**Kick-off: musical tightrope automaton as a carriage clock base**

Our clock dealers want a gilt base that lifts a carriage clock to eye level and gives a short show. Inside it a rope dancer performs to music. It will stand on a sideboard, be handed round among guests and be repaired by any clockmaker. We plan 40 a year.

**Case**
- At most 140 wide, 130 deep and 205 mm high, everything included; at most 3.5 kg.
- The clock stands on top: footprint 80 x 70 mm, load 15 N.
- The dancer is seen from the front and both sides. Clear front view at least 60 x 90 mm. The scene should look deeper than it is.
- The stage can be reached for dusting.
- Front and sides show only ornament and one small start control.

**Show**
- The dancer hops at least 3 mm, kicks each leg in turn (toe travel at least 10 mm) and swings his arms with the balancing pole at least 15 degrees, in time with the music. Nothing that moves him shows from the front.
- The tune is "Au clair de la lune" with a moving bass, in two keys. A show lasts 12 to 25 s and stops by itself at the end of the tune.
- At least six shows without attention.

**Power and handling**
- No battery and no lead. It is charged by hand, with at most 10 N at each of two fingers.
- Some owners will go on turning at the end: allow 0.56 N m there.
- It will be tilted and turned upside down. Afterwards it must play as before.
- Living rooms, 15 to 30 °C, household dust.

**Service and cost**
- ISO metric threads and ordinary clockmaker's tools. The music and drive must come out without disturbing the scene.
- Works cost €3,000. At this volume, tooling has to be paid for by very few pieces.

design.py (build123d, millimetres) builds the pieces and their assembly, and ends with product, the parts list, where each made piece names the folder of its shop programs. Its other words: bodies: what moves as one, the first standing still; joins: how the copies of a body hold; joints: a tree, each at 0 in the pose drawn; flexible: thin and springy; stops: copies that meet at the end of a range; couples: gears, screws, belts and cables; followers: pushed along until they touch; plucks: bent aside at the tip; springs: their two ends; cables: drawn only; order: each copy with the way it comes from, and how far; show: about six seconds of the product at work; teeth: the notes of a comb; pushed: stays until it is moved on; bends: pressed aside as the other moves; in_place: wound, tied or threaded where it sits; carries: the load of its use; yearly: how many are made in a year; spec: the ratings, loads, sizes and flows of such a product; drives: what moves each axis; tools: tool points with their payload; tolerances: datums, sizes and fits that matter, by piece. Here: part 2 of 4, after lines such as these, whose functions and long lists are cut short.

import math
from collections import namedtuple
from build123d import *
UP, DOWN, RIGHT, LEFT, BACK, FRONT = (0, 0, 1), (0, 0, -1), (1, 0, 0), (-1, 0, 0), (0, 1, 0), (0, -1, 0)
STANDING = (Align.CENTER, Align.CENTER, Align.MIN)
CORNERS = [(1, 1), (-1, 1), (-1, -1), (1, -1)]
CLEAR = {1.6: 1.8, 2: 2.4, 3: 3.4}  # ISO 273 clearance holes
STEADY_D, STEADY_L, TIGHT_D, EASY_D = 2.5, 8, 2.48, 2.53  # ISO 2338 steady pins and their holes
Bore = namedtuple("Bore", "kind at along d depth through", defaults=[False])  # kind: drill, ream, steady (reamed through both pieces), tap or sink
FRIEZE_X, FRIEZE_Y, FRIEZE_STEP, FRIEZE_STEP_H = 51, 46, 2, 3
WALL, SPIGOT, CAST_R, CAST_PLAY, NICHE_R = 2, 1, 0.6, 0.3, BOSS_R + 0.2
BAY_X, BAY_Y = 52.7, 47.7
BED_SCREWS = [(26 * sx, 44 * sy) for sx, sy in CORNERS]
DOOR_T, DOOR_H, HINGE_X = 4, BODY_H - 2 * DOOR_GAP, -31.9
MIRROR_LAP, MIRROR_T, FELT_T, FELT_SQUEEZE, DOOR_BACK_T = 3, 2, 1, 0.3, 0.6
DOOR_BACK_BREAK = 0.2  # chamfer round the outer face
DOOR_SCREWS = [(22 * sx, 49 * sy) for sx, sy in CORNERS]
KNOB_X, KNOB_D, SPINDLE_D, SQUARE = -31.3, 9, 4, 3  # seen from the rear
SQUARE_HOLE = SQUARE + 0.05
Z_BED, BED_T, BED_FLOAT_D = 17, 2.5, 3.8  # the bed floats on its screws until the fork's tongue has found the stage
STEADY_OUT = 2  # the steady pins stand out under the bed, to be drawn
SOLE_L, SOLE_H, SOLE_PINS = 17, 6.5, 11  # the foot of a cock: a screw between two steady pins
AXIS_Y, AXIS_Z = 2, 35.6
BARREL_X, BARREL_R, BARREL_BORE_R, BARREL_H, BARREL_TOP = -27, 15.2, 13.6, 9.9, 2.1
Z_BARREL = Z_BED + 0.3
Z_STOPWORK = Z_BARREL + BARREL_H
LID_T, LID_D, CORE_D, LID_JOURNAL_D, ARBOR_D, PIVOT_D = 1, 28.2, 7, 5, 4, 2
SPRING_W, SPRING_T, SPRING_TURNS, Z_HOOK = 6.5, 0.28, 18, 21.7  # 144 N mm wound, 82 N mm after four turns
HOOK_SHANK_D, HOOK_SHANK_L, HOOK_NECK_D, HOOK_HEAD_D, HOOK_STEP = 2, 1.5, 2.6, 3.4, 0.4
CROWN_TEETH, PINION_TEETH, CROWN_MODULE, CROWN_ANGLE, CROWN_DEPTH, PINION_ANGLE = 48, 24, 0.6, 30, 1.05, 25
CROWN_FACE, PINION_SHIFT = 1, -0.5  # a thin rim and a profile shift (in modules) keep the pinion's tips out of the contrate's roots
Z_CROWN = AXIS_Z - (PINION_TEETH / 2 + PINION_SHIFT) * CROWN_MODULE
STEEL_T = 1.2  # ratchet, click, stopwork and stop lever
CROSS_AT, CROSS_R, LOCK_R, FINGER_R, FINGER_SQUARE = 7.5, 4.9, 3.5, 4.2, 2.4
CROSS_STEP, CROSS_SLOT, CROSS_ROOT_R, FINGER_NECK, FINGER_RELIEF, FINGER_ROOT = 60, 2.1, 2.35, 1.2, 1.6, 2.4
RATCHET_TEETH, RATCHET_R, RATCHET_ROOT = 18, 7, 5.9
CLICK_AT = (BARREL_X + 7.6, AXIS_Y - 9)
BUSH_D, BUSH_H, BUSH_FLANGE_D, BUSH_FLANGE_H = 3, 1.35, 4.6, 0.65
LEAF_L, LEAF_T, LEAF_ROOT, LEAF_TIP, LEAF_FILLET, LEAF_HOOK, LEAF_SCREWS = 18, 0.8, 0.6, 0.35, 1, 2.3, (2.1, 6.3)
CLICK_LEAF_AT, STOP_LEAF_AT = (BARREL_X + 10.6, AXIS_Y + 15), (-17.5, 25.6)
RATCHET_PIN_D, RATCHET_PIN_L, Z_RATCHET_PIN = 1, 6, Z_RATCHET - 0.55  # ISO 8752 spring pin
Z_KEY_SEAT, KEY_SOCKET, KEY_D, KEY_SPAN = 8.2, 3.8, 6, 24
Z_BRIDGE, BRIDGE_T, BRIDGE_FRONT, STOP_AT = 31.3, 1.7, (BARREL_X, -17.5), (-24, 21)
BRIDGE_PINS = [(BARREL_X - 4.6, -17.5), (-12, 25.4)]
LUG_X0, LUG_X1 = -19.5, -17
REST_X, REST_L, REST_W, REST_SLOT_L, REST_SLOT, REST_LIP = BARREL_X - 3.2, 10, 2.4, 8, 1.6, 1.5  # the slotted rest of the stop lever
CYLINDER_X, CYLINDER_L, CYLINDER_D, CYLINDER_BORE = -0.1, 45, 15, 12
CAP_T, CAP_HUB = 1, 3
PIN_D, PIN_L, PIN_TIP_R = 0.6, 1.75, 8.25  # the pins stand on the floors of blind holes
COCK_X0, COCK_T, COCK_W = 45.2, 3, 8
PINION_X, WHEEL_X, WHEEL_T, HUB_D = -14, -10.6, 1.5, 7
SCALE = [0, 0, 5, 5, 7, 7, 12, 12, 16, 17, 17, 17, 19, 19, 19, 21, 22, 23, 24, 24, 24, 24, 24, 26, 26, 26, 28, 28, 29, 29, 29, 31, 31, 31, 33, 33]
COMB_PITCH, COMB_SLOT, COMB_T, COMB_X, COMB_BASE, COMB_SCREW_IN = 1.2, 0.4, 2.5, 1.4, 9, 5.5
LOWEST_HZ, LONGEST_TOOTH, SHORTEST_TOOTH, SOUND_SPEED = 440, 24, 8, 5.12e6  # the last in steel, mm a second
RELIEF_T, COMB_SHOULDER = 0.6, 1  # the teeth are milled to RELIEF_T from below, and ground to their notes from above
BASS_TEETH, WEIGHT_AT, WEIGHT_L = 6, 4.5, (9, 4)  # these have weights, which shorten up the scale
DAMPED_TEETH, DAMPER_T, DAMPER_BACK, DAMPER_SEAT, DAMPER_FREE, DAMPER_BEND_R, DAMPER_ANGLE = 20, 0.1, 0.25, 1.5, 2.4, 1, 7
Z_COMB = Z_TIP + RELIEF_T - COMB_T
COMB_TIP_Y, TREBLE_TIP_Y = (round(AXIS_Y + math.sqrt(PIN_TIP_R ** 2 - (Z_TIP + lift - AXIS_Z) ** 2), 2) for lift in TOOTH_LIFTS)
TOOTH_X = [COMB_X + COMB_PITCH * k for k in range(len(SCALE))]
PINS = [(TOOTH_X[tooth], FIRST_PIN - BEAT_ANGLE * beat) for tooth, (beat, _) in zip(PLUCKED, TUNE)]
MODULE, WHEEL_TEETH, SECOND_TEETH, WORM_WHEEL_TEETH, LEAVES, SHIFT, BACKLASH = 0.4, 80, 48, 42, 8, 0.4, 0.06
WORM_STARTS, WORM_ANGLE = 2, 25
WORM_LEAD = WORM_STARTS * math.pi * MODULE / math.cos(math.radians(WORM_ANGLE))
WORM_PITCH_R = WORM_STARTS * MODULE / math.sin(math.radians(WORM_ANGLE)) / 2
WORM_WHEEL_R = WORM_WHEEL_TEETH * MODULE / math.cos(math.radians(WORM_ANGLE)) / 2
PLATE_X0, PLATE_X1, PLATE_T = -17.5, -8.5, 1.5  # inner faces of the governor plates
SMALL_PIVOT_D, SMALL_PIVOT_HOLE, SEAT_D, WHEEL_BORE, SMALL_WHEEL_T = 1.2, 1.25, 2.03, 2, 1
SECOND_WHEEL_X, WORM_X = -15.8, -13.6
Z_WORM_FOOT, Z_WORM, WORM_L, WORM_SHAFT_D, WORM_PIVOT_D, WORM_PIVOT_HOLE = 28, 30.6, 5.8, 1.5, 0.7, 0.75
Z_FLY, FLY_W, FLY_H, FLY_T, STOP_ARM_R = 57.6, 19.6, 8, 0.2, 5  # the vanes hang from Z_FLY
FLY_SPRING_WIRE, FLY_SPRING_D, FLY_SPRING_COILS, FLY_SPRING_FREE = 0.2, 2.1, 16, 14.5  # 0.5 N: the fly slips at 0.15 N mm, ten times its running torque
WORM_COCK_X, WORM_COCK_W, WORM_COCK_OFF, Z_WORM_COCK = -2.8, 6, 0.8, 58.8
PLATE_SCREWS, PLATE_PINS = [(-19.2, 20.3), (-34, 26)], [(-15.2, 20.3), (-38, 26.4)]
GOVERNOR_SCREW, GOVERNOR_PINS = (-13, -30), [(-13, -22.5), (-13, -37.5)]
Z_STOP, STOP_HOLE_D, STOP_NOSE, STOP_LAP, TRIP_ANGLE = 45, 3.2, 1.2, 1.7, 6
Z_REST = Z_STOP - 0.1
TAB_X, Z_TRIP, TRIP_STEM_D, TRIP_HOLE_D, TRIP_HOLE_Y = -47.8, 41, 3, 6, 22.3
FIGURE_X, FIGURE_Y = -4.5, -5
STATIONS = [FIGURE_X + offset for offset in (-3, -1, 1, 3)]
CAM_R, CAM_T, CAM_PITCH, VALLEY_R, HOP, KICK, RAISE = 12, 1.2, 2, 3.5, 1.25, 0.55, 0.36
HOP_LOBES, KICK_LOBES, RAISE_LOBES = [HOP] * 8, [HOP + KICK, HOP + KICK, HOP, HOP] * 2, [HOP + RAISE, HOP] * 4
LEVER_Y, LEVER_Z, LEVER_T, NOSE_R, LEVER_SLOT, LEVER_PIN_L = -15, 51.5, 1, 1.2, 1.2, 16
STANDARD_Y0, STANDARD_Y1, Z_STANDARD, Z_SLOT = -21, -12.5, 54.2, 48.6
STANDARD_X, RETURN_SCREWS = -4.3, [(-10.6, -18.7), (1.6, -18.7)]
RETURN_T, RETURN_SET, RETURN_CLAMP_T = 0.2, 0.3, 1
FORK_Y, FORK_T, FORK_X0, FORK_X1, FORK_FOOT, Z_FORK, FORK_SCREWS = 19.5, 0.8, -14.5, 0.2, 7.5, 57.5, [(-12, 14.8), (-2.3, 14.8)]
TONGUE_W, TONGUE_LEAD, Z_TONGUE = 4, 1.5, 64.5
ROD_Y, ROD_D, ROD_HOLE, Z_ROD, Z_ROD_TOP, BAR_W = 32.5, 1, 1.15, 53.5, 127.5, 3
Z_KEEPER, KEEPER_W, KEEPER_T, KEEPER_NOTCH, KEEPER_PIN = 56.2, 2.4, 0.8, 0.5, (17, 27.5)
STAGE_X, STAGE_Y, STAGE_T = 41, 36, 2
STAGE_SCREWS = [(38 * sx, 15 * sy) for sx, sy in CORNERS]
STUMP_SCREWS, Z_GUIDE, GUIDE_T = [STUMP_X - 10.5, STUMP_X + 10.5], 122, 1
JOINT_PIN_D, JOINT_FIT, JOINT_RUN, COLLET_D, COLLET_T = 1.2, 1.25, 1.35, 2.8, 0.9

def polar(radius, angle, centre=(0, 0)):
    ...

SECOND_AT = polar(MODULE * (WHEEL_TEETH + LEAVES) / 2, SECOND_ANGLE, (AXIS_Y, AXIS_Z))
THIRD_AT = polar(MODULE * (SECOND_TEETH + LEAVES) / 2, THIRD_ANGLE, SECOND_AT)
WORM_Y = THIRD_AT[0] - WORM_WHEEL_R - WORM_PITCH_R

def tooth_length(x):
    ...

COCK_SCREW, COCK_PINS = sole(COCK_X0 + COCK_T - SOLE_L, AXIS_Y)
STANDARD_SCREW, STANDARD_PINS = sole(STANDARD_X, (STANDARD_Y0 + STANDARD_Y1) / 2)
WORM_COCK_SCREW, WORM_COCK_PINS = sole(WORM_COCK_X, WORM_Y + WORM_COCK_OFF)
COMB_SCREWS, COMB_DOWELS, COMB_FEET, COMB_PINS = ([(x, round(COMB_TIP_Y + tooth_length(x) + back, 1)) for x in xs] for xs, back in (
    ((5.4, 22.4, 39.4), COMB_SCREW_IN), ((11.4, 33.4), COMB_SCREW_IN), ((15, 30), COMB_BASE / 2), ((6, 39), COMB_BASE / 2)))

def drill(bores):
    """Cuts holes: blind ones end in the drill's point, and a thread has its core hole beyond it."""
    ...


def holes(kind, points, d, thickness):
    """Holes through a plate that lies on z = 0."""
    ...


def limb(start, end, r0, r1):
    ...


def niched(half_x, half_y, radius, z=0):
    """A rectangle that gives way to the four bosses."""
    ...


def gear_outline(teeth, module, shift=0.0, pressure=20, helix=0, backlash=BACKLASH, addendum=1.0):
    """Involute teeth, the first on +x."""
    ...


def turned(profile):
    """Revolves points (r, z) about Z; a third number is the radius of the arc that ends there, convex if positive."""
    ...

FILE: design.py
def make_door_back():
    """It holds the mirror in, and laps the jamb as the door's stop."""
    with BuildPart() as back:
        with BuildSketch():
            with Locations((-3.5, 0)):
                RectangleRounded(65, 104, 2)
            with Locations((28.5, 50.5), (28.5, -50.5)):
                RectangleRounded(8, 8, 1, mode=Mode.SUBTRACT)
        extrude(amount=DOOR_BACK_T)
        chamfer(back.edges().group_by(Axis.Z)[-1], DOOR_BACK_BREAK)
        drill(holes("drill", DOOR_SCREWS, CLEAR[1.6], DOOR_BACK_T) + holes("drill", [(KNOB_X, 0)], SPINDLE_D + 0.4, DOOR_BACK_T))
    return back.part


FRICTION_BORE, FRICTION_D, FRICTION_T, FRICTION_FREE, FRICTION_GAP, CATCH_T = 4.2, 8, 0.08, 0.77, 0.5, 1
SPINDLE_L = FRICTION_GAP + DOOR_BACK_T + DOOR_T
KNOB_PROFILE = [(0, -SPINDLE_L - CATCH_T + 0.1), (SPINDLE_D / 2, -SPINDLE_L - CATCH_T + 0.1), (SPINDLE_D / 2, 0), (KNOB_D / 2, 0), (KNOB_D / 2, 3), (0, 5, 6.1)]
KNOB_HOLES = [Bore("tap", (0, 0, KNOB_PROFILE[0][1]), UP, 1.6, 4.5)]


def make_door_knob():
    """Its rim is knurled."""
    with BuildPart() as knob:
        turned(KNOB_PROFILE)
        with BuildSketch(Plane.XY.offset(-SPINDLE_L)):
            Circle(SPINDLE_D)
            Rectangle(SQUARE, SQUARE, mode=Mode.SUBTRACT)
        extrude(amount=-CATCH_T, mode=Mode.SUBTRACT)
        drill(KNOB_HOLES)
    return knob.part


def make_friction_washer():
    """Three waves as they sit: the knob has pressed them down from FRICTION_FREE to FRICTION_GAP with 8 N."""
    wave = (FRICTION_GAP - FRICTION_T) / 2
    rims = [Edge.make_spline([(*polar(d / 2, turn), wave + polar(wave, 3 * turn)[0]) for turn in range(0, 360, 10)], periodic=True) for d in (FRICTION_BORE, FRICTION_D)]
    with BuildPart() as washer:
        extrude(Face.make_surface_from_curves(*rims), FRICTION_T, dir=UP)
    return washer.part


def make_door_catch():
    with BuildPart() as catch:
        with BuildSketch():
            Circle(3.3)
            with Locations((-3.3, 0)):
                SlotOverall(6.2, 3.6)
            Rectangle(SQUARE + 0.1, SQUARE + 0.1, mode=Mode.SUBTRACT)
        extrude(amount=CATCH_T)
    return catch.part


# ---------------------------------------------------------------- spring motor

BED_FEET = [BRIDGE_FRONT, STOP_AT, COCK_SCREW, GOVERNOR_SCREW, STANDARD_SCREW, WORM_COCK_SCREW, *COMB_FEET]
BED_PINS = [*BRIDGE_PINS, *STANDARD_PINS, *WORM_COCK_PINS, *COMB_PINS, *COCK_PINS, *GOVERNOR_PINS]
BED_WINDOW = [(6, -10), (17, -10), (17, -37), (29, -37), (40, -25), (40, -5), (29, -5), (29, 20), (6, 28)]
CLICK_LEAF_SCREWS = [(CLICK_LEAF_AT[0], CLICK_LEAF_AT[1] + s) for s in LEAF_SCREWS]
STOP_LEAF_SCREWS = [(STOP_LEAF_AT[0] + s, STOP_LEAF_AT[1]) for s in LEAF_SCREWS]
BED_HOLES = [*[Bore("steady", (x, y, 0), UP, TIGHT_D, BED_T, True) for x, y in BED_PINS], *holes("ream", [(BARREL_X, AXIS_Y)], ARBOR_D + 0.05, BED_T),
             *holes("tap", [CLICK_AT, *CLICK_LEAF_SCREWS, *FORK_SCREWS], 2, BED_T)]


def footing(screws, pins, origin=(0, 0)):
    """The holes under a block that stands on the bedplate."""
    return [*[Bore("tap", (x - origin[0], y - origin[1], 0), UP, 3, 4.2) for x, y in screws], *[Bore("steady", (x - origin[0], y - origin[1], 0), UP, EASY_D, STEADY_L - STEADY_OUT - BED_T + 0.5) for x, y in pins]]


def make_bedplate():
    with BuildSketch() as window:
        Polygon(*BED_WINDOW, align=None)
        fillet(window.vertices(), 3)
    with BuildPart() as bed:
        with BuildSketch():
            add(niched(COCK_X0 + COCK_T, BAY_Y - 0.3, NICHE_R + 0.3))
            with Locations((0, BAY_Y), (0, -BAY_Y)):
                RectangleRounded(38, 11.4, 3, mode=Mode.SUBTRACT)
            add(window.sketch, mode=Mode.SUBTRACT)
            with Locations((-28, -31)):
                RectangleRounded(12, 16, 4, mode=Mode.SUBTRACT)
            with Locations((-4, 1.5)):
                RectangleRounded(12, 19, 5, mode=Mode.SUBTRACT)
            with Locations((-15.5, 33.5)):
                RectangleRounded(29, 8, 3, mode=Mode.SUBTRACT)
            with Locations((-BAY_X, 0)):
                RectangleRounded(26, 70, 3, mode=Mode.SUBTRACT)
        extrude(amount=BED_T)
        drill(BED_HOLES + holes("drill", BED_FEET, CLEAR[3], BED_T) + holes("drill", BED_SCREWS, BED_FLOAT_D, BED_T))
    return bed.part


RIM_H = Z_CROWN + CROWN_MODULE - Z_BARREL
BARREL_PROFILE = [(LID_D / 2, 0), (BARREL_R, 0), (BARREL_R, RIM_H), (BARREL_R - CROWN_FACE, RIM_H), (BARREL_R - CROWN_FACE, BARREL_H), (ARBOR_D / 2 + 0.025, BARREL_H),
                  (ARBOR_D / 2 + 0.025, BARREL_H - BARREL_TOP), (BARREL_BORE_R, BARREL_H - BARREL_TOP), (BARREL_BORE_R, LID_T), (LID_D / 2, LID_T)]
BARREL_HOLES = [Bore("tap", (-CROSS_AT, 0, BARREL_H), DOWN, 2, BARREL_TOP, True), Bore("ream", (BARREL_R, 0, Z_HOOK - Z_BARREL), LEFT, HOOK_SHANK_D, BARREL_R - BARREL_BORE_R + 0.1, True)]


def make_barrel():
    """A going barrel with contrate teeth on its rim."""
    with BuildPart() as gap:
        with BuildSketch(Plane.YZ.offset(BARREL_BORE_R - 0.5)):
            half = 2 * math.tan(math.radians(CROWN_ANGLE))
            with Locations((0, Z_CROWN - CROWN_DEPTH - Z_BARREL)):
                Polygon((0, 0), (half, 2), (-half, 2), align=None)
        extrude(amount=3)
    with BuildPart() as barrel:
        turned(BARREL_PROFILE)
        with PolarLocations(0, CROWN_TEETH):
            add(gap.part, mode=Mode.SUBTRACT)
        drill(BARREL_HOLES)
    return barrel.part


LID_PROFILE = [(LID_JOURNAL_D / 2 + 0.025, 0), (LID_D / 2 + 0.035, 0), (LID_D / 2 + 0.035, LID_T - 0.3), (LID_D / 2 - 0.15, LID_T), (LID_JOURNAL_D / 2 + 0.025, LID_T)]


def make_barrel_lid():
    with BuildPart() as lid:
        turned(LID_PROFILE)
    return lid.part


CORE_Z0, CORE_Z1, Z_FINGER_TOP = Z_BARREL + LID_T + 0.1 - Z_BED, Z_STOPWORK - BARREL_TOP - Z_BED, Z_STOPWORK + STEEL_T + 0.15
BARREL_ARBOR_PROFILE = [(0, Z_KEY_SEAT - Z_BED), (ARBOR_D / 2, Z_KEY_SEAT - Z_BED), (ARBOR_D / 2, 0), (LID_JOURNAL_D / 2, 0), (LID_JOURNAL_D / 2, CORE_Z0), (CORE_D / 2, CORE_Z0), (CORE_D / 2, CORE_Z1),
                        (ARBOR_D / 2, CORE_Z1), (ARBOR_D / 2, Z_FINGER_TOP - Z_BED), (PIVOT_D / 2, Z_FINGER_TOP - Z_BED), (PIVOT_D / 2, Z_BRIDGE + BRIDGE_T - Z_BED - 0.3), (PIVOT_D / 2 - 0.3, Z_BRIDGE + BRIDGE_T - Z_BED), (0, Z_BRIDGE + BRIDGE_T - Z_BED)]
BARREL_ARBOR_HOLES = [Bore("tap", (0, 0, BARREL_ARBOR_PROFILE[0][1]), UP, 1.6, 3.4), Bore("ream", (CORE_D / 2, 0, Z_HOOK - Z_BED), LEFT, HOOK_SHANK_D, CORE_D, True),
                      Bore("drill", (SQUARE / 2, 0, Z_RATCHET_PIN - Z_BED), LEFT, RATCHET_PIN_D, SQUARE, True)]


def make_barrel_arbor():
    with BuildPart() as arbor:
        turned(BARREL_ARBOR_PROFILE)
        for z, side, length in ((-BED_T - 0.05, SQUARE, -8), (Z_STOPWORK + 0.05 - Z_BED, FINGER_SQUARE, 2)):
            with BuildSketch(Plane.XY.offset(z)):
                Circle(ARBOR_D)
                Rectangle(side, side, mode=Mode.SUBTRACT)
            extrude(amount=length, mode=Mode.SUBTRACT)
        drill(BARREL_ARBOR_HOLES)
    return arbor.part


HOOK_PROFILE = [(0, -HOOK_SHANK_L), (HOOK_SHANK_D / 2 - 0.15, -HOOK_SHANK_L), (HOOK_SHANK_D / 2 + 0.02, 0.3 - HOOK_SHANK_L), (HOOK_SHANK_D / 2 + 0.02, 0), (HOOK_NECK_D / 2, 0), (HOOK_NECK_D / 2, HOOK_STEP),
                (HOOK_HEAD_D / 2, HOOK_STEP), (HOOK_HEAD_D / 2, 2 * HOOK_STEP), (0, 2 * HOOK_STEP)]


def make_spring_hook():
    with BuildPart() as hook:
        turned(HOOK_PROFILE)
    return hook.part


def make_mainspring():
    """A spiral of half circles, with a keyhole eye at each end."""
    inner, outer, halves, room = CORE_D / 2 + SPRING_T / 2 + 0.02, BARREL_BORE_R - SPRING_T / 2 - 0.02, 2 * SPRING_TURNS - 4, 1.2
    radii = [outer, outer - room / 2, *(outer - room + (inner - outer + 2 * room) * k / halves for k in range(halves + 1)), inner + room / 2, inner]
    points = [r * (-1) ** k for k, r in enumerate(radii)]
    with BuildPart() as spring:
        for side in (-1, 1):
            with BuildLine(mode=Mode.PRIVATE) as flank:
                xs = [x + side * math.copysign(SPRING_T / 2, x) for x in points]
                ThreePointArc(polar(xs[0], -14), polar(xs[0], -7), (xs[0], 0))
                for a, b in zip(xs, xs[1:]):
                    ThreePointArc((a, 0), ((a + b) / 2, (a - b) / 2), (b, 0))
                ThreePointArc((xs[-1], 0), polar(xs[-1], 25), polar(xs[-1], 50))
            if side < 0:
                inside, ends = flank.edges(), (polar(xs[0], -14), polar(xs[-1], 50))
        tips = [Edge.make_line(a, b) for a, b in zip(ends, (polar(xs[0], -14), polar(xs[-1], 50)))]
        extrude(Face(Wire([*inside, *flank.edges(), *tips])), SPRING_W / 2, both=True)
        for r, turn, d in ((outer, 0, HOOK_NECK_D), (outer, 9, HOOK_HEAD_D), (inner, 0, HOOK_NECK_D), (inner, -35, HOOK_HEAD_D)):
            add(limb(polar(r - 0.7, turn), polar(r + 0.3, turn), d / 2 + 0.05, d / 2 + 0.05), mode=Mode.SUBTRACT)
    return spring.part


def make_stop_finger():
    with BuildPart() as finger:
        with BuildSketch():
            Circle(LOCK_R)
            with Locations(*[(FINGER_ROOT + LOCK_R / 2, side * (FINGER_NECK + FINGER_RELIEF) / 2) for side in (-1, 1)]):
                SlotOverall(LOCK_R, FINGER_RELIEF, mode=Mode.SUBTRACT)
            Rectangle(FINGER_R, FINGER_NECK, align=(Align.MIN, Align.CENTER))
            with Locations((FINGER_R, 0)):
                Circle(0.8)
            Rectangle(FINGER_SQUARE + 0.1, FINGER_SQUARE + 0.1, mode=Mode.SUBTRACT)
        extrude(amount=STEEL_T)
    return finger.part


BUSH_HOLE = holes("ream", [(0, 0)], BUSH_D + 0.05, STEEL_T)


def make_maltese_cross():
    """Four hollow arms and a full one, twice as wide, which meets the finger's shoulder and ends the winding."""
    with BuildPart() as cross:
        with BuildSketch():
            Circle(CROSS_R)
            with PolarLocations(CROSS_AT, 4, -2 * CROSS_STEP, 4 * CROSS_STEP):
                Circle(LOCK_R + 0.15, mode=Mode.SUBTRACT)
            with PolarLocations(CROSS_R, 5, -2.5 * CROSS_STEP, 5 * CROSS_STEP):
                SlotOverall(2 * (CROSS_R - CROSS_ROOT_R), CROSS_SLOT, mode=Mode.SUBTRACT)
        extrude(amount=STEEL_T)
        drill(BUSH_HOLE)
    return cross.part


BUSH_PROFILE = [(1.1, 0), (BUSH_D / 2, 0), (BUSH_D / 2, BUSH_H), (BUSH_FLANGE_D / 2, BUSH_H), (BUSH_FLANGE_D / 2, BUSH_H + BUSH_FLANGE_H), (1.1, BUSH_H + BUSH_FLANGE_H)]


def make_pivot_bush():
    with BuildPart() as bush:
        turned(BUSH_PROFILE)
    return bush.part


def make_ratchet():
    with BuildPart() as ratchet:
        with BuildSketch():
            Polygon(*[polar(r, 360 * k / RATCHET_TEETH) for k in range(RATCHET_TEETH) for r in (RATCHET_ROOT, RATCHET_R)], align=None)
            Rectangle(SQUARE + 0.1, SQUARE + 0.1, mode=Mode.SUBTRACT)
        extrude(amount=STEEL_T)
    return ratchet.part


def make_click():
    with BuildPart() as click:
        with BuildSketch():
            Polygon((-0.5, 2), (-0.45, 6.9), (-1.64, 8.82), (-0.9, 8.93), (1.1, 7.4), (1.1, 4.5), (2.2, 1), align=None)
            Circle(2.8)
        extrude(amount=STEEL_T)
        drill(BUSH_HOLE)
    return click.part


def make_leaf_spring():
    with BuildPart() as leaf:
        with BuildSketch() as outline:
            with Locations((-4.2, 0)):
                RectangleRounded(8.6, 4.4, 0.8)
            Polygon((-1, -LEAF_ROOT / 2), (LEAF_L, -LEAF_TIP / 2), (LEAF_L, LEAF_TIP / 2), (-1, LEAF_ROOT / 2), align=None)
            fillet(outline.vertices().sort_by_distance((0, 0, 0))[:2], LEAF_FILLET)
            with Locations((LEAF_L, (LEAF_HOOK - LEAF_TIP / 2) / 2)):
                SlotOverall(LEAF_HOOK + LEAF_TIP / 2, 1.2, rotation=90)
            with Locations((LEAF_L, -LEAF_TIP / 2)):
                Rectangle(0.6, 1.1, align=(Align.MAX, Align.MIN))
        extrude(amount=LEAF_T)
        drill(holes("drill", [(-s, 0) for s in LEAF_SCREWS], 2.2, LEAF_T))
    return leaf.part


KEY_FLOOR, KEY_WING_T = 3.2, 2.4
KEY_HOLES = [Bore("drill", (0, 0, -KEY_FLOOR), UP, CLEAR[1.6], KEY_FLOOR, True)]


def make_key(machined=True):
    with BuildPart() as key:
        with BuildSketch(Plane.XZ):
            with Locations((-KEY_SPAN / 4 - 1, -2.4), (KEY_SPAN / 4 + 1, -2.4)):
                SlotOverall(KEY_SPAN / 2 - 2, 6)
            with Locations((-4, -1.4), (4, -1.4)):
                Rectangle(4, 3.2)
        extrude(amount=KEY_WING_T / 2, both=True)
        with Locations((0, 0, -KEY_FLOOR)):
            Cylinder(KEY_D / 2, KEY_SOCKET + KEY_FLOOR, align=STANDING)
        Box(SQUARE + 0.2, SQUARE + 0.2, 6, align=STANDING, mode=Mode.SUBTRACT)
        if machined:
            drill(KEY_HOLES)
    return key.part


BRIDGE_HOLES = [*footing([BRIDGE_FRONT, STOP_AT], BRIDGE_PINS), Bore("ream", (BARREL_X, AXIS_Y, Z_BRIDGE + BRIDGE_T - Z_BED), DOWN, PIVOT_D + 0.05, 4.3, True),
                Bore("ream", (LUG_X1, AXIS_Y, AXIS_Z - Z_BED), LEFT, PIVOT_D + 0.05, LUG_X1 - LUG_X0, True), *[Bore("tap", (x, y, Z_STOP - Z_BED), DOWN, 2, 4.8) for x, y in [STOP_AT, *STOP_LEAF_SCREWS]]]


def make_barrel_bridge(machined=True):
    """It bears the barrel arbor, the cylinder's left pivot and the stop lever."""
    with BuildPart() as bridge:
        with BuildSketch(Plane.XY.offset(Z_BRIDGE - Z_BED)):
            Polygon((BARREL_X - 3, BRIDGE_FRONT[1]), (BARREL_X + 3, BRIDGE_FRONT[1]), (BARREL_X + 4.5, AXIS_Y - 6), (LUG_X1, AXIS_Y - 3), (LUG_X1, AXIS_Y + 3), (STOP_AT[0] + 2.8, AXIS_Y + 6),
                    (STOP_AT[0] + 2.8, STOP_AT[1]), (STOP_AT[0] - 2.8, STOP_AT[1]), (BARREL_X - 4, AXIS_Y), align=None)
        extrude(amount=BRIDGE_T)
        with BuildSketch():
            with Locations((BARREL_X - 1.9, BRIDGE_FRONT[1])):
                SlotOverall(10.4, 6)
        extrude(amount=Z_BRIDGE + BRIDGE_T - Z_BED)
        with BuildSketch(Plane.XY.offset(Z_BRIDGE - Z_BED)):  # rest for the stop lever's long arm
            with Locations((REST_X + REST_L / 2, BRIDGE_FRONT[1])):
                SlotOverall(REST_L, REST_W)
        extrude(amount=Z_REST + REST_SLOT + REST_LIP - Z_BRIDGE)
        with BuildSketch():
            with Locations(STOP_AT):
                Circle(3.3)
            with Locations((STOP_LEAF_AT[0] + 0.5, STOP_LEAF_AT[1] - 0.2)):
                SlotOverall(16, 4.6)
        extrude(amount=Z_STOP - Z_BED)
        with Locations((BARREL_X, AXIS_Y, Z_FINGER_TOP + CAST_PLAY - Z_BED)):
            Cylinder(2.1, 3, align=STANDING)
        with BuildSketch(Plane.YZ.offset(LUG_X0)):
            with Locations((AXIS_Y, AXIS_Z - Z_BED)):
                Circle(3)
                Rectangle(6, AXIS_Z - Z_BRIDGE, align=(Align.CENTER, Align.MAX))
        extrude(amount=LUG_X1 - LUG_X0)
        if machined:
            with Locations((REST_X, BRIDGE_FRONT[1], Z_REST - Z_BED)):  # the slot keeps the lever at the stop arm while the case is turned over for winding
                Box(2 * REST_SLOT_L, 2 * REST_W, REST_SLOT, align=STANDING, mode=Mode.SUBTRACT)
            drill(BRIDGE_HOLES)
    return bridge.part


# ---------------------------------------------------------------- cylinder, cams and comb

SQUARE_X, THREAD_X = PINION_X + 1.2, LUG_X1 + 0.15
CYLINDER_ARBOR_PROFILE = [(0, LUG_X0 - 0.3), (PIVOT_D / 2 - 0.3, LUG_X0 - 0.3), (PIVOT_D / 2, LUG_X0), (PIVOT_D / 2, THREAD_X), (1.25, THREAD_X), (1.25, PINION_X), (0.95, PINION_X), (0.95, SQUARE_X), (ARBOR_D / 2, SQUARE_X),
                          (ARBOR_D / 2, COCK_X0 - 0.15), (PIVOT_D / 2, COCK_X0 - 0.15), (PIVOT_D / 2, COCK_X0 + COCK_T - 0.3), (PIVOT_D / 2 - 0.3, COCK_X0 + COCK_T), (0, COCK_X0 + COCK_T)]


def make_cylinder_arbor():
    with BuildPart() as arbor:
        turned(CYLINDER_ARBOR_PROFILE)
        with BuildSketch(Plane.XY.offset(SQUARE_X)):
            Circle(ARBOR_D)
            Rectangle(SQUARE, SQUARE, mode=Mode.SUBTRACT)
        extrude(amount=CYLINDER_X - SQUARE_X, mode=Mode.SUBTRACT)
    return arbor.part


CYLINDER_HOLES = [Bore("drill", (*polar(CYLINDER_D / 2, angle), x - CYLINDER_X), (*polar(-1, angle), 0), PIN_D + 0.05, CYLINDER_D / 2 + PIN_L - PIN_TIP_R) for x, angle in PINS]


def make_cylinder():
    """It is soldered to caps and arbor first. The tune is then drilled on the arbor's pivots, indexed from its square, and the pins are cemented last."""
    with BuildPart() as cylinder:
        with BuildSketch():
            Circle(CYLINDER_D / 2)
            Circle(CYLINDER_BORE / 2, mode=Mode.SUBTRACT)
        extrude(amount=CYLINDER_L)
        drill(CYLINDER_HOLES)
    return cylinder.part


def make_cylinder_pin():
    with BuildPart() as pin:
        Cylinder(PIN_D / 2, PIN_L, align=STANDING)
    return pin.part


CAP_PROFILE = [(ARBOR_D / 2 + 0.025, 0), (CYLINDER_BORE / 2 - 0.025, 0), (CYLINDER_BORE / 2 - 0.025, CAP_T), (HUB_D / 2, CAP_T), (HUB_D / 2, CAP_HUB), (ARBOR_D / 2 + 0.025, CAP_HUB)]


def make_cylinder_cap():
    with BuildPart() as cap:
        turned(CAP_PROFILE)
    return cap.part


def make_cam(lobes):
    """Valleys and crests are tangent arcs; the first valley lies under the lever, on +y."""
    step, valley, edges = 360 / len(lobes), CAM_R + VALLEY_R, []
    for k, rise in enumerate(lobes):
        top, lean = CAM_R + rise, valley * math.cos(math.radians(step / 2))
        crest = (valley ** 2 + top ** 2 - 2 * top * lean - VALLEY_R ** 2) / (2 * (VALLEY_R + top - lean))
        centre = Vector(polar(top - crest, 90 - step * (k + 0.5)))
        a, b = (hollow + (centre - hollow).normalized() * VALLEY_R for hollow in (Vector(polar(valley, 90 - step * n)) for n in (k, k + 1)))
        edges.append((a, polar(top, 90 - step * (k + 0.5)), b))
    with BuildPart() as cam:
        with BuildSketch():
            with BuildLine():
                for k, points in enumerate(edges):
                    ThreePointArc(*points)
                    ThreePointArc(edges[k - 1][2], polar(CAM_R, 90 - step * k), points[0])
            make_face()
        extrude(amount=CAM_T)
        Box(SQUARE_HOLE, SQUARE_HOLE, CAM_T, align=STANDING, mode=Mode.SUBTRACT)
    return cam.part


def make_body_cam():
    return make_cam(HOP_LOBES)


def make_leg_cam():
    return make_cam(KICK_LOBES)


def make_arm_cam():
    return make_cam(RAISE_LOBES)


WHEEL_HUB_H = STATIONS[0] - CAM_T / 2 - WHEEL_X
WHEEL_HOLES = holes("drill", [(-0.15, Z_STOP + 0.05 + STEEL_T / 2 - AXIS_Z)], STOP_HOLE_D, WHEEL_T)


def make_cylinder_wheel():
    with BuildPart() as wheel:
        extrude(gear_outline(WHEEL_TEETH, MODULE, -SHIFT), WHEEL_T, dir=UP)
        Cylinder(HUB_D / 2, WHEEL_HUB_H, align=STANDING)
        Box(SQUARE_HOLE, SQUARE_HOLE, WHEEL_HUB_H, align=STANDING, mode=Mode.SUBTRACT)
        drill(WHEEL_HOLES)
    return wheel.part


def make_cylinder_pinion():
    with BuildPart() as pinion:
        extrude(gear_outline(PINION_TEETH, CROWN_MODULE, PINION_SHIFT, PINION_ANGLE), WHEEL_X - PINION_X, dir=UP)
        Box(SQUARE_HOLE, SQUARE_HOLE, WHEEL_X - PINION_X, align=STANDING, mode=Mode.SUBTRACT)
    return pinion.part


COCK_HOLES = [*footing([COCK_SCREW], COCK_PINS, (COCK_X0, AXIS_Y)), Bore("ream", (COCK_T, 0, AXIS_Z - Z_BED), LEFT, PIVOT_D + 0.05, COCK_T, True)]


def make_cylinder_cock():
    with BuildPart() as cock:
        with BuildSketch(Plane.XZ):
            Polygon((COCK_T - SOLE_L, 0), (COCK_T, 0), (COCK_T, AXIS_Z - Z_BED + 3.5), (0, AXIS_Z - Z_BED + 3.5), (0, SOLE_H), (COCK_T - SOLE_L, SOLE_H), align=None)
        extrude(amount=COCK_W / 2, both=True)
        fillet(cock.edges().filter_by(Axis.Y).sort_by_distance((0, 0, SOLE_H))[0], 2.1)
        drill(COCK_HOLES)
    return cock.part


TOOTH_W = COMB_PITCH - COMB_SLOT
COMB_X0, COMB_X1, WEIGHT_X1 = TOOTH_X[0] - TOOTH_W / 2, TOOTH_X[-1] + TOOTH_W / 2, TOOTH_X[BASS_TEETH] - COMB_PITCH / 2
COMB_ROOT = [(x, COMB_TIP_Y + tooth_length(x)) for x in (COMB_X0, COMB_X1)]
COMB_BASE_PLAN = [COMB_ROOT[0], (COMB_X1 + COMB_SHOULDER, COMB_TIP_Y + tooth_length(COMB_X1 + COMB_SHOULDER))]
COMB_BASE_PLAN += [(x, y + COMB_BASE) for x, y in reversed(COMB_BASE_PLAN)]
COMB_TIPS = [(COMB_X0, COMB_TIP_Y), (COMB_X1, TREBLE_TIP_Y)]
COMB_PLAN = [*COMB_TIPS, COMB_ROOT[1], *COMB_BASE_PLAN[1:]]
WEIGHTS = [(x, COMB_TIP_Y + WEIGHT_AT + back) for x, back in ((COMB_X0, 0), (WEIGHT_X1, 0), (WEIGHT_X1, WEIGHT_L[1]), (COMB_X0, WEIGHT_L[0]))]
SLITS = [(x + COMB_PITCH / 2, tooth_length(x + COMB_PITCH / 2)) for x in TOOTH_X[:-1]]
COMB_HOLES = holes("steady", COMB_DOWELS, EASY_D, COMB_T)
COMB_BLOCK_H = Z_COMB - Z_BED
COMB_BLOCK_HOLES = [*footing(COMB_FEET, COMB_PINS), *[Bore("tap", (x, y, COMB_BLOCK_H), DOWN, 3, 6.5) for x, y in COMB_SCREWS],
                    *[Bore("steady", (x, y, COMB_BLOCK_H), DOWN, TIGHT_D, STEADY_L - COMB_T + 0.5) for x, y in COMB_DOWELS]]


def tip_setback(x):
    """The tips stand back toward the treble, so that the short teeth are lifted less."""
    return (TREBLE_TIP_Y - COMB_TIP_Y) * (x - COMB_X0) / (COMB_X1 - COMB_X0)

def tooth_hz(runs, cuts=12):
    """The note of a tooth whose runs, from the tip on, are (where it ends, thickness); by Stodola's method."""
    slices = [((end - start) / cuts, t) for (start, _), (end, t) in zip([(0, 0), *runs], runs) for _ in range(cuts)]
    shape = [1] * len(slices)
    for _ in range(4):
        shear, moment, bends = 0, 0, []
        for (step, t), swing in zip(slices, shape):
            bends.append((moment + shear * step / 2) * 12 / t ** 3)
            moment, shear = moment + (shear + t * step * swing / 2) * step, shear + t * step * swing
        slope, sag, sags = 0, 0, []
        for (step, _), bend in zip(reversed(slices), reversed(bends)):
            sags.insert(0, sag + slope * step / 2)
            sag, slope = sag + (slope + bend * step / 2) * step, slope + bend * step
        shape = [swing / sags[0] for swing in sags]
    return SOUND_SPEED / math.sqrt(sags[0]) / (2 * math.pi)


def tooth_thickness(k):
    """What a tooth is ground to for its note."""
    weight_end = WEIGHT_AT + WEIGHT_L[0] + (WEIGHT_L[1] - WEIGHT_L[0]) * (TOOTH_X[k] - COMB_X0) / (WEIGHT_X1 - COMB_X0)
    thin, thick = 0, RELIEF_T
    while thick - thin > 0.0001:
        t = (thin + thick) / 2
        weight = [(WEIGHT_AT, t), (weight_end, t + COMB_T - RELIEF_T)] * (k < BASS_TEETH)
        sharp = tooth_hz([*weight, (tooth_length(TOOTH_X[k]) - tip_setback(TOOTH_X[k]), t)]) > LOWEST_HZ * 2 ** (SCALE[k] / 12)
        thin, thick = (thin, t) if sharp else (t, thick)
    return t


TOOTH_T = [tooth_thickness(k) for k in range(len(SCALE))]


def make_comb():
    """The tips lie in one plane underneath. The bass teeth keep the plate's thickness as their weights."""
    slits = [Solid.make_box(COMB_SLOT, length, COMB_T, Plane((x - COMB_SLOT / 2, COMB_TIP_Y, 0))) for x, length in SLITS]
    flats = [Solid.make_box(COMB_PITCH, tooth_length(x), RELIEF_T, Plane((x - COMB_PITCH / 2, COMB_TIP_Y, COMB_T - RELIEF_T + t))) for x, t in zip(TOOTH_X, TOOTH_T)]
    with BuildPart() as comb:
        with BuildSketch():
            Polygon(*COMB_PLAN, align=None)
        extrude(amount=COMB_T)
        with BuildSketch():
            Polygon(*COMB_TIPS, *reversed(COMB_ROOT), align=None)
            Polygon(*WEIGHTS, align=None, mode=Mode.SUBTRACT)
        extrude(amount=COMB_T - RELIEF_T, mode=Mode.SUBTRACT)
        add(slits, mode=Mode.SUBTRACT)
        add(flats, mode=Mode.SUBTRACT)
        drill(COMB_HOLES + holes("drill", COMB_SCREWS, CLEAR[3], COMB_T))
    return comb.part


def make_damper():
    """A slip of film, creased away from the tooth's tip: the pin meets it first, and stills the tooth through it."""
    with BuildPart() as damper:
        with BuildSketch(Plane.YZ):
            with Locations((0, -DAMPER_BEND_R)):
                Circle(DAMPER_BEND_R + DAMPER_T)
                Circle(DAMPER_BEND_R, mode=Mode.SUBTRACT)
                Polygon((0, 0), polar(2, 90), polar(2, 90 + DAMPER_ANGLE), align=None, mode=Mode.INTERSECT)
            with Locations(polar(DAMPER_BEND_R, 90 + DAMPER_ANGLE, (0, -DAMPER_BEND_R))):
                Rectangle(DAMPER_FREE, DAMPER_T, rotation=DAMPER_ANGLE, align=(Align.MAX, Align.MIN))
            Rectangle(DAMPER_SEAT, DAMPER_T, align=Align.MIN)
        extrude(amount=TOOTH_W / 2, both=True)
    return damper.part


def make_comb_block():
    with BuildPart() as block:
        with BuildSketch():
            Polygon(*COMB_BASE_PLAN, align=None)
        extrude(amount=COMB_BLOCK_H)
        drill(COMB_BLOCK_HOLES)
    return block.part


# ---------------------------------------------------------------- governor and stop

GOVERNOR_W, GOVERNOR_FRONT, Z_GOVERNOR = PLATE_X1 - PLATE_X0, -40.7, 29.4
GOVERNOR_SIDE = [(GOVERNOR_FRONT, Z_BED), (-12.6, Z_BED), (-12.6, 23.3), (-28.5, 23.3), (-30.4, Z_GOVERNOR), (GOVERNOR_FRONT, Z_GOVERNOR)]
BALL_D, PLATE_PIN_L = WORM_PIVOT_D, GOVERNOR_W + 2 * PLATE_T
GOVERNOR_HOLES = [*footing([GOVERNOR_SCREW], GOVERNOR_PINS), *[Bore("tap", (PLATE_X1, y, z - Z_BED), LEFT, 2, GOVERNOR_W, True) for y, z in PLATE_SCREWS],
                  *[Bore("steady", (PLATE_X1, y, z - Z_BED), LEFT, TIGHT_D, GOVERNOR_W, True) for y, z in PLATE_PINS],
                  Bore("drill", (WORM_X, WORM_Y, Z_GOVERNOR - Z_BED), DOWN, WORM_PIVOT_HOLE, Z_GOVERNOR - Z_WORM_FOOT + 0.75 * BALL_D)]


def make_governor_block():
    with BuildPart() as block:
        with BuildSketch(Plane.YZ.offset(PLATE_X0)) as side:
            Polygon(*[(y, z - Z_BED) for y, z in GOVERNOR_SIDE], align=None)
            fillet(side.vertices().sort_by_distance((GOVERNOR_SIDE[3][0], GOVERNOR_SIDE[3][1] - Z_BED, 0))[0], 1.55)
        extrude(amount=GOVERNOR_W)
        drill(GOVERNOR_HOLES)
    return block.part


PLATE_HOLES = holes("drill", [(y, z - Z_BED) for y, z in (SECOND_AT, THIRD_AT)], SMALL_PIVOT_HOLE, PLATE_T) + holes("steady", [(y, z - Z_BED) for y, z in PLATE_PINS], EASY_D, PLATE_T)


def make_governor_plate():
    with BuildPart() as plate:
        with BuildSketch() as outline:
            Polygon((GOVERNOR_FRONT, 0.2), (-12.3, 0.2), (-12.3, 27.4), (-17, 27.4), (-25, 18), (-25, 13.8), (GOVERNOR_FRONT, 13.8), align=None)
            fillet(outline.vertices(), 1.5)
        extrude(amount=PLATE_T)
        drill(PLATE_HOLES + holes("drill", [(y, z - Z_BED) for y, z in PLATE_SCREWS], 2.2, PLATE_T))
    return plate.part


PINION_TIP_R, SHOULDER_D, END_SHAKE = MODULE * (LEAVES / 2 + SHIFT + 0.85), 2.4, 0.15
SECOND_LEAVES, THIRD_LEAVES = (WHEEL_X - 0.6, PLATE_X1 - END_SHAKE), (SECOND_WHEEL_X - 0.7, WORM_X - SMALL_WHEEL_T / 2)


def arbor_profile(steps):
    """A governor arbor between its two pivots; steps are (diameter, where it ends)."""
    x, r, profile = PLATE_X0 + END_SHAKE, SMALL_PIVOT_D / 2, []
    for d, end in steps:
        profile, x = profile + [(d / 2, x), (d / 2, end)], end
    x0, x1 = PLATE_X0 - PLATE_T, PLATE_X1 + PLATE_T
    return [(0, x0), (r - 0.2, x0), (r, x0 + 0.2), (r, PLATE_X0 + END_SHAKE), *profile, (r, x), (r, x1 - 0.2), (r - 0.2, x1), (0, x1)]


SECOND_PROFILE = arbor_profile([(SEAT_D, SECOND_WHEEL_X + SMALL_WHEEL_T), (SHOULDER_D, SECOND_LEAVES[0]), (2 * PINION_TIP_R, SECOND_LEAVES[1])])
THIRD_PROFILE = arbor_profile([(SHOULDER_D, THIRD_LEAVES[0]), (2 * PINION_TIP_R, THIRD_LEAVES[1]), (SEAT_D, PLATE_X1 - END_SHAKE)])


def make_pinion_arbor(profile, leaves):
    with BuildPart() as arbor:
        turned([(min(r, SHOULDER_D / 2 + 0.02), z) for r, z in profile])
        extrude(Pos(0, 0, leaves[0]) * gear_outline(LEAVES, MODULE, SHIFT, addendum=0.85), leaves[1] - leaves[0], dir=UP)
    return arbor.part


def make_second_pinion():
    return make_pinion_arbor(SECOND_PROFILE, SECOND_LEAVES)


def make_third_pinion():
    return make_pinion_arbor(THIRD_PROFILE, THIRD_LEAVES)


SECOND_WHEEL_HOLES = holes("drill", [polar(5, 72 * k) for k in range(5)], 4.5, SMALL_WHEEL_T)


def make_second_wheel():
    with BuildPart() as wheel:
        extrude(gear_outline(SECOND_TEETH, MODULE, -SHIFT), SMALL_WHEEL_T, dir=UP)
        drill(SECOND_WHEEL_HOLES + holes("ream", [(0, 0)], WHEEL_BORE, SMALL_WHEEL_T))
    return wheel.part


WORM_WHEEL_TWIST = math.degrees(SMALL_WHEEL_T * math.tan(math.radians(WORM_ANGLE)) / WORM_WHEEL_R)


def make_worm_wheel():
    with BuildPart() as wheel:
        add(Solid.extrude_linear_with_rotation(gear_outline(WORM_WHEEL_TEETH, MODULE, helix=WORM_ANGLE), (0, 0, 0), (0, 0, SMALL_WHEEL_T), WORM_WHEEL_TWIST))
        drill(holes("ream", [(0, 0)], WHEEL_BORE, SMALL_WHEEL_T))
    return wheel.part


WORM_TIP_R, WORM_ROOT_R, WORM_ROOT_W, WORM_FLANK = WORM_PITCH_R + MODULE, WORM_PITCH_R - 1.25 * MODULE, 0.42, 22
WORM_NECK_D, WORM_NECK_L, WORM_STEM_D, Z_STOP_ARM = 0.85, 2.4, 2, Z_STOP - 0.2
WORM_STEPS = [(d, z - Z_WORM) for d, z in (  # diameter, and where it ends: pivot, worm, run-out, and seats for stop arm, collet and cock
    (WORM_PIVOT_D, Z_WORM), (2 * WORM_TIP_R, Z_WORM + WORM_L), (WORM_NECK_D, Z_WORM + WORM_L + WORM_NECK_L), (WORM_STEM_D, Z_STOP_ARM), (WORM_SHAFT_D, Z_FLY),
    (JOINT_PIN_D, Z_WORM_COCK - END_SHAKE), (WORM_PIVOT_D, Z_WORM_COCK + PLATE_T))]
WORM_PROFILE = [(0, Z_WORM_FOOT - Z_WORM), *[(d / 2, z) for (_, start), (d, end) in zip([(0, Z_WORM_FOOT - Z_WORM), *WORM_STEPS], WORM_STEPS) for z in (start, end)], (0, WORM_STEPS[-1][1])]
WORM_TURN = 90 - 360 * (THIRD_AT[1] - Z_WORM) / WORM_LEAD


def make_worm():
    """Two right-hand starts; a crest lies on +x at the lower end."""
    def gap(r):
        return 180 * (WORM_ROOT_W + 2 * (r - WORM_ROOT_R) * math.tan(math.radians(WORM_FLANK))) / WORM_LEAD

    radii = [WORM_ROOT_R + (WORM_TIP_R - WORM_ROOT_R) * k / 4 for k in range(5)]
    with BuildSketch() as section:
        with BuildLine():
            for middle in (90, 270):
                for side in (-1, 1):
                    Spline(*[polar(r, middle + side * gap(r)) for r in radii])
                ThreePointArc(*[polar(WORM_ROOT_R, middle + side * gap(WORM_ROOT_R)) for side in (-1, 0, 1)])
                ThreePointArc(*[polar(WORM_TIP_R, middle + 90 + side * (90 - gap(WORM_TIP_R))) for side in (-1, 0, 1)])
        make_face()
    with BuildPart() as worm:
        add(Solid.extrude_linear_with_rotation(section.face(), (0, 0, 0), (0, 0, WORM_L), 360 * WORM_L / WORM_LEAD))
        turned([*WORM_PROFILE[:3], (0, 0)])
        turned([(0, WORM_L), *WORM_PROFILE[5:]])
    return worm.part


WORM_COCK_HOLES = [*footing([WORM_COCK_SCREW], WORM_COCK_PINS), Bore("drill", (WORM_X, WORM_Y, Z_WORM_COCK + PLATE_T - Z_BED), DOWN, WORM_PIVOT_HOLE, PLATE_T, True)]


def make_worm_cock():
    """It reaches over the fly and bears the worm's top pivot."""
    back, toe, nose, under = WORM_COCK_X + COCK_T, WORM_COCK_X + SOLE_L, WORM_X - 2, Z_WORM_COCK - Z_BED
    with BuildPart() as cock:
        with BuildSketch(Plane.XZ.offset(-WORM_Y - WORM_COCK_OFF)) as side:
            Polygon((WORM_COCK_X, 0), (toe, 0), (toe, SOLE_H), (back, SOLE_H), (back, under + PLATE_T), (nose, under + PLATE_T), (nose, under), (WORM_COCK_X, under), align=None)
            fillet([side.vertices().sort_by_distance(corner)[0] for corner in ((back, SOLE_H, 0), (WORM_COCK_X, under, 0))], 1.55)
        extrude(amount=WORM_COCK_W / 2, both=True)
        drill(WORM_COCK_HOLES)
    return cock.part


STOP_ARM_T, STOP_ARM_W = 1.5, 1.6
STOP_ARM_HOLES = holes("drill", [(0, 0)], WORM_SHAFT_D + 0.05, STOP_ARM_T)


def make_stop_arm():
    with BuildPart() as arm:
        with BuildSketch():
            Rectangle(2 * STOP_ARM_R, STOP_ARM_W)
            Circle(1.8)
        extrude(amount=STOP_ARM_T)
        drill(STOP_ARM_HOLES)
    return arm.part


FLY_HUB_W, FLY_BEND_R, VANE_W, VANES = 3.2, 0.4, 7.4, 4
FLY_HOLES = holes("drill", [(0, 0)], WORM_SHAFT_D + 0.05, FLY_T)
FLY_SPRING_L = Z_FLY - FLY_T - Z_STOP_ARM - STOP_ARM_T


def make_fly():
    """A cross with a vane bent down along one side of each arm. Its spring holds it against a collet, so that it runs on when the stop arm is caught."""
    with BuildPart() as vane:
        with BuildSketch(Plane.XZ.offset(-FLY_W / 2)):
            with Locations((FLY_HUB_W / 2, -FLY_BEND_R)):
                Circle(FLY_BEND_R + FLY_T)
                Circle(FLY_BEND_R, mode=Mode.SUBTRACT)
                Rectangle(2, 2, align=Align.MIN, mode=Mode.INTERSECT)
            with Locations((FLY_HUB_W / 2 + FLY_BEND_R, FLY_T - FLY_H)):
                Rectangle(FLY_T, FLY_H - FLY_T - FLY_BEND_R, align=Align.MIN)
        extrude(amount=VANE_W)
    with BuildPart() as fly:
        with PolarLocations(0, VANES):
            Box(FLY_HUB_W, FLY_W / 2, FLY_T, align=(Align.CENTER, Align.MIN, Align.MIN))
            add(vane.part)
        drill(FLY_HOLES)
    return fly.part


def make_fly_spring():
    with BuildPart() as spring:
        with BuildSketch():
            Circle(FLY_SPRING_D / 2)
            Circle(FLY_SPRING_D / 2 - FLY_SPRING_WIRE, mode=Mode.SUBTRACT)
        extrude(amount=FLY_SPRING_L)
    return spring.part


TAB_BEND_R, TAB_W = 1.2, 5.4
TAB_Z, TAB_FACE = Z_TRIP - Z_STOP - 0.05, TAB_X - STOP_AT[0]
TAB_ROOT, TAB_END = TAB_FACE + STEEL_T + TAB_BEND_R, TAB_Z - 2.5
STOP_LEVER_HOLES = [*BUSH_HOLE, Bore("drill", (TAB_FACE, 0, TAB_Z), RIGHT, 2.1, STEEL_T, True)]


def stop_lever_plan():
    """Nose for the cylinder wheel, finger for the stop arm, and tail for the trip."""
    nose_x, nose_y = WHEEL_X - STOP_AT[0], AXIS_Y - STOP_AT[1]
    tip_x, tip_y = WORM_X - STOP_ARM_R + STOP_LAP - STOP_AT[0], WORM_Y - STOP_ARM_W / 2 - 0.02 - STOP_AT[1]
    with BuildSketch() as plan:
        Polygon((-2.8, 0), (-1, tip_y - 1.8), (tip_x, tip_y - 1.8), (tip_x, tip_y), (1, tip_y), (1.6, nose_y - 3), (nose_x, nose_y - 2.8), (nose_x, nose_y - 0.6), (nose_x + STOP_NOSE, nose_y - 0.6),
                (nose_x + STOP_NOSE, nose_y + 0.6), (nose_x - 0.3, nose_y + 0.6), (1.9, nose_y + 1.6), (2.8, 0), align=None)
        Circle(3.2)
        Rectangle(-TAB_ROOT, TAB_W, align=(Align.MAX, Align.CENTER))
    return plan.sketch


def make_stop_lever():
    plan = stop_lever_plan()
    with BuildPart() as lever:
        extrude(plan, STEEL_T)
        with BuildSketch(Plane.XZ):
            with Locations((TAB_ROOT, -TAB_BEND_R)):
                Circle(TAB_BEND_R + STEEL_T)
                Circle(TAB_BEND_R, mode=Mode.SUBTRACT)
                Rectangle(5, 5, align=(Align.MAX, Align.MIN), mode=Mode.INTERSECT)
            with Locations((TAB_FACE, TAB_END)):
                Rectangle(STEEL_T, -TAB_BEND_R - TAB_END, align=Align.MIN)
        extrude(amount=TAB_W / 2, both=True)
        drill(STOP_LEVER_HOLES)
    return lever.part


TRIP_STEM_L, TRIP_THREAD_L, TRIP_D, RELIEF_L = TAB_X + FRIEZE_X + 1, 3.4, 9, 1.2
TRIP_PROFILE = [(0, -TRIP_THREAD_L), (0.75, -TRIP_THREAD_L), (1, 0.25 - TRIP_THREAD_L), (1, -RELIEF_L), (0.725, -RELIEF_L), (0.725, 0), (TRIP_STEM_D / 2, 0), (TRIP_STEM_D / 2, TRIP_STEM_L), (TRIP_D / 2, TRIP_STEM_L), (TRIP_D / 2, TRIP_STEM_L + 1),
                (2.2, TRIP_STEM_L + 1.6), (2.2, TRIP_STEM_L + 4.3), (0, TRIP_STEM_L + 6.5, 2.2)]


def make_trip_knob():
    with BuildPart() as knob:
        turned(TRIP_PROFILE)
    return knob.part


# ---------------------------------------------------------------- levers and rods

STANDARD_LEFT, STANDARD_RIGHT, Z_STANDARD_HEAD = FIGURE_X - LEVER_PIN_L / 2, FIGURE_X + LEVER_PIN_L / 2, 46.6
STANDARD_SIDE = [(STANDARD_X, Z_BED), (STANDARD_X + SOLE_L, Z_BED), (STANDARD_X + SOLE_L, Z_BED + SOLE_H), (STANDARD_RIGHT, Z_BED + SOLE_H), (STANDARD_RIGHT, Z_STANDARD), (STANDARD_LEFT, Z_STANDARD),
                 (STANDARD_LEFT, Z_STANDARD_HEAD), (STANDARD_X, Z_STANDARD_HEAD)]
STANDARD_HOLES = [*footing([STANDARD_SCREW], STANDARD_PINS), *[Bore("tap", (x, y, Z_STANDARD - Z_BED), DOWN, 2, 4.4) for x, y in RETURN_SCREWS],
                  # The lever pin slides through the fins, and is tight in the left cheek only.
                  *[Bore("ream", (STANDARD_RIGHT, LEVER_Y, LEVER_Z - Z_BED), LEFT, d, STANDARD_RIGHT - end, True) for d, end in ((TIGHT_D, STANDARD_LEFT), (EASY_D, STATIONS[0]))]]


def make_lever_standard(slotted=True):
    with BuildPart() as standard:
        with BuildSketch(Plane.XZ.offset(-STANDARD_Y1)) as side:
            Polygon(*[(x, z - Z_BED) for x, z in STANDARD_SIDE], align=None)
            fillet([side.vertices().sort_by_distance((x, z - Z_BED, 0))[0] for x, z in (STANDARD_SIDE[3], STANDARD_SIDE[-1])], 2.1)
        extrude(amount=STANDARD_Y1 - STANDARD_Y0)
        if slotted:
            with Locations(*[(x, LEVER_Y, Z_SLOT - Z_BED) for x in STATIONS]):
                Box(LEVER_SLOT, 20, 10, align=STANDING, mode=Mode.SUBTRACT)
        drill(STANDARD_HOLES)
    return standard.part


LEVER_HOLES = holes("ream", [(0, 0)], STEADY_D + 0.05, LEVER_T)
RETURN_AT = 14.5


def make_cam_lever():
    nose, pad, top = (AXIS_Y - LEVER_Y, AXIS_Z + CAM_R + NOSE_R - LEVER_Z), (ROD_Y - LEVER_Y, Z_ROD - LEVER_Z - 1.5), Z_STANDARD + RETURN_SET - LEVER_Z
    with BuildPart() as lever:
        with BuildSketch():
            Polygon((0, -1.3), (nose[0] - 2, -0.9), (nose[0] - 1.1, nose[1] - 0.2), (nose[0] + 1.1, nose[1] - 0.2), (nose[0] + 2, -0.9), (pad[0], -0.8), (pad[0], 1), (nose[0], 1.8), (0, 1.3), align=None)
            Circle(2.4)
            for centre, radius in ((nose, NOSE_R), (pad, 1.5), ((RETURN_AT, top - 1.6), 1.6)):
                with Locations(centre):
                    Circle(radius)
        extrude(amount=LEVER_T)
        drill(LEVER_HOLES)
    return lever.part


def make_return_clamp(thickness=RETURN_CLAMP_T, fingers=()):
    with BuildPart() as clamp:
        with BuildSketch():
            with Locations((FIGURE_X, RETURN_SCREWS[0][1])):
                RectangleRounded(16.6, 4.6, 1.5)
            for x in fingers:
                with Locations((x, RETURN_SCREWS[0][1])):
                    Rectangle(1.4, LEVER_Y + RETURN_AT + 1.5 - RETURN_SCREWS[0][1], align=(Align.CENTER, Align.MIN))
        extrude(amount=thickness)
        drill(holes("drill", RETURN_SCREWS, 2.2, thickness))
    return clamp.part


def make_return_spring():
    return make_return_clamp(RETURN_T, STATIONS)


FORK_SLOT_L = 7.5


def fork_head():
    """The fork above the floors of its slots, as (x, height over the bed)."""
    floor, top, tongue, right = Z_FORK - FORK_SLOT_L - Z_BED, Z_FORK - Z_BED, Z_TONGUE - Z_BED, FORK_X0 + TONGUE_W
    slots = [(x + side * LEVER_SLOT / 2, z) for x in reversed(STATIONS) for side, z in ((1, top), (1, floor), (-1, floor), (-1, top))]
    return [(FORK_X1, top), *slots, (right, top), (right, tongue - TONGUE_LEAD), (right - TONGUE_LEAD, tongue), (FORK_X0 + TONGUE_LEAD, tongue), (FORK_X0, tongue - TONGUE_LEAD)]


def make_lever_fork():
    """It keeps each lever's tail under its own rod: its tongue enters the stage floor, which guides the rods."""
    with BuildPart() as fork:
        with BuildSketch(Plane.YZ.offset(FORK_X0)) as side:
            Polygon((-FORK_FOOT, 0), (FORK_T, 0), (FORK_T, 3 * FORK_T), (0, 3 * FORK_T), (0, FORK_T), (-FORK_FOOT, FORK_T), align=None)
            fillet(side.vertices().sort_by_distance((FORK_T, 0, 0))[0], 2 * FORK_T)
            fillet(side.vertices().sort_by_distance((0, FORK_T, 0))[0], FORK_T)
        extrude(amount=FORK_X1 - FORK_X0)
        with BuildSketch(Plane.XZ):
            Polygon((FORK_X0, 3 * FORK_T), (FORK_X1, 3 * FORK_T), *fork_head(), align=None)
        extrude(amount=-FORK_T)
        drill(holes("drill", [(x, y - FORK_Y) for x, y in FORK_SCREWS], 2.2, FORK_T))
    return fork.part


ROD_HEAD_D, ROD_HEAD_H = 1.5, 0.6


def make_push_rod():
    with BuildPart() as rod:
        Cylinder(ROD_D / 2, Z_ROD_TOP - Z_ROD, align=STANDING)
        Cylinder(ROD_HEAD_D / 2, ROD_HEAD_H, align=STANDING)
    return rod.part


# ---------------------------------------------------------------- stage

LIMB_STATIONS = [STATIONS[k] for k in (0, 2, 3)]
STAGE_HOLES = holes("tap", STAGE_SCREWS, 2, STAGE_T) + holes("drill", [(x, ROD_Y) for x in LIMB_STATIONS], ROD_HOLE, STAGE_T) + holes("ream", [KEEPER_PIN], TIGHT_D, STAGE_T)
GUIDE_HOLES = holes("drill", [(x, ROD_Y) for x in LIMB_STATIONS], ROD_HOLE, GUIDE_T)


def stage_plan(inset=0.0):
    x, y, cut = STAGE_X - inset, STAGE_Y - inset, 4.3 - 0.6 * inset
    return [(a * sx, b * sy) for sx, sy in CORNERS for a, b in [(x, y - cut), (x - cut, y)][::sx * sy]]


def make_stage_floor():
    with BuildPart() as floor:
        with BuildSketch():
            Polygon(*stage_plan(), align=None)
            with Locations((0, -3.5)):
                RectangleRounded(68, 55, 8, mode=Mode.SUBTRACT)
            with Locations((STATIONS[1], ROD_Y)):
                Rectangle(LEVER_T + 0.45, BAR_W + 0.25, mode=Mode.SUBTRACT)
            with Locations((FORK_X0 + TONGUE_W / 2, FORK_Y + FORK_T / 2)):  # lug for the lever fork's tongue
                with Locations((0, 1.5)):
                    RectangleRounded(TONGUE_W + 5, 11, 2)
                Rectangle(TONGUE_W + 0.2, FORK_T + 2.2, mode=Mode.SUBTRACT)
        extrude(amount=STAGE_T)
        drill(STAGE_HOLES + holes("drill", [(x, ROD_Y) for x in STUMP_SCREWS], CLEAR[2], STAGE_T))
    return floor.part
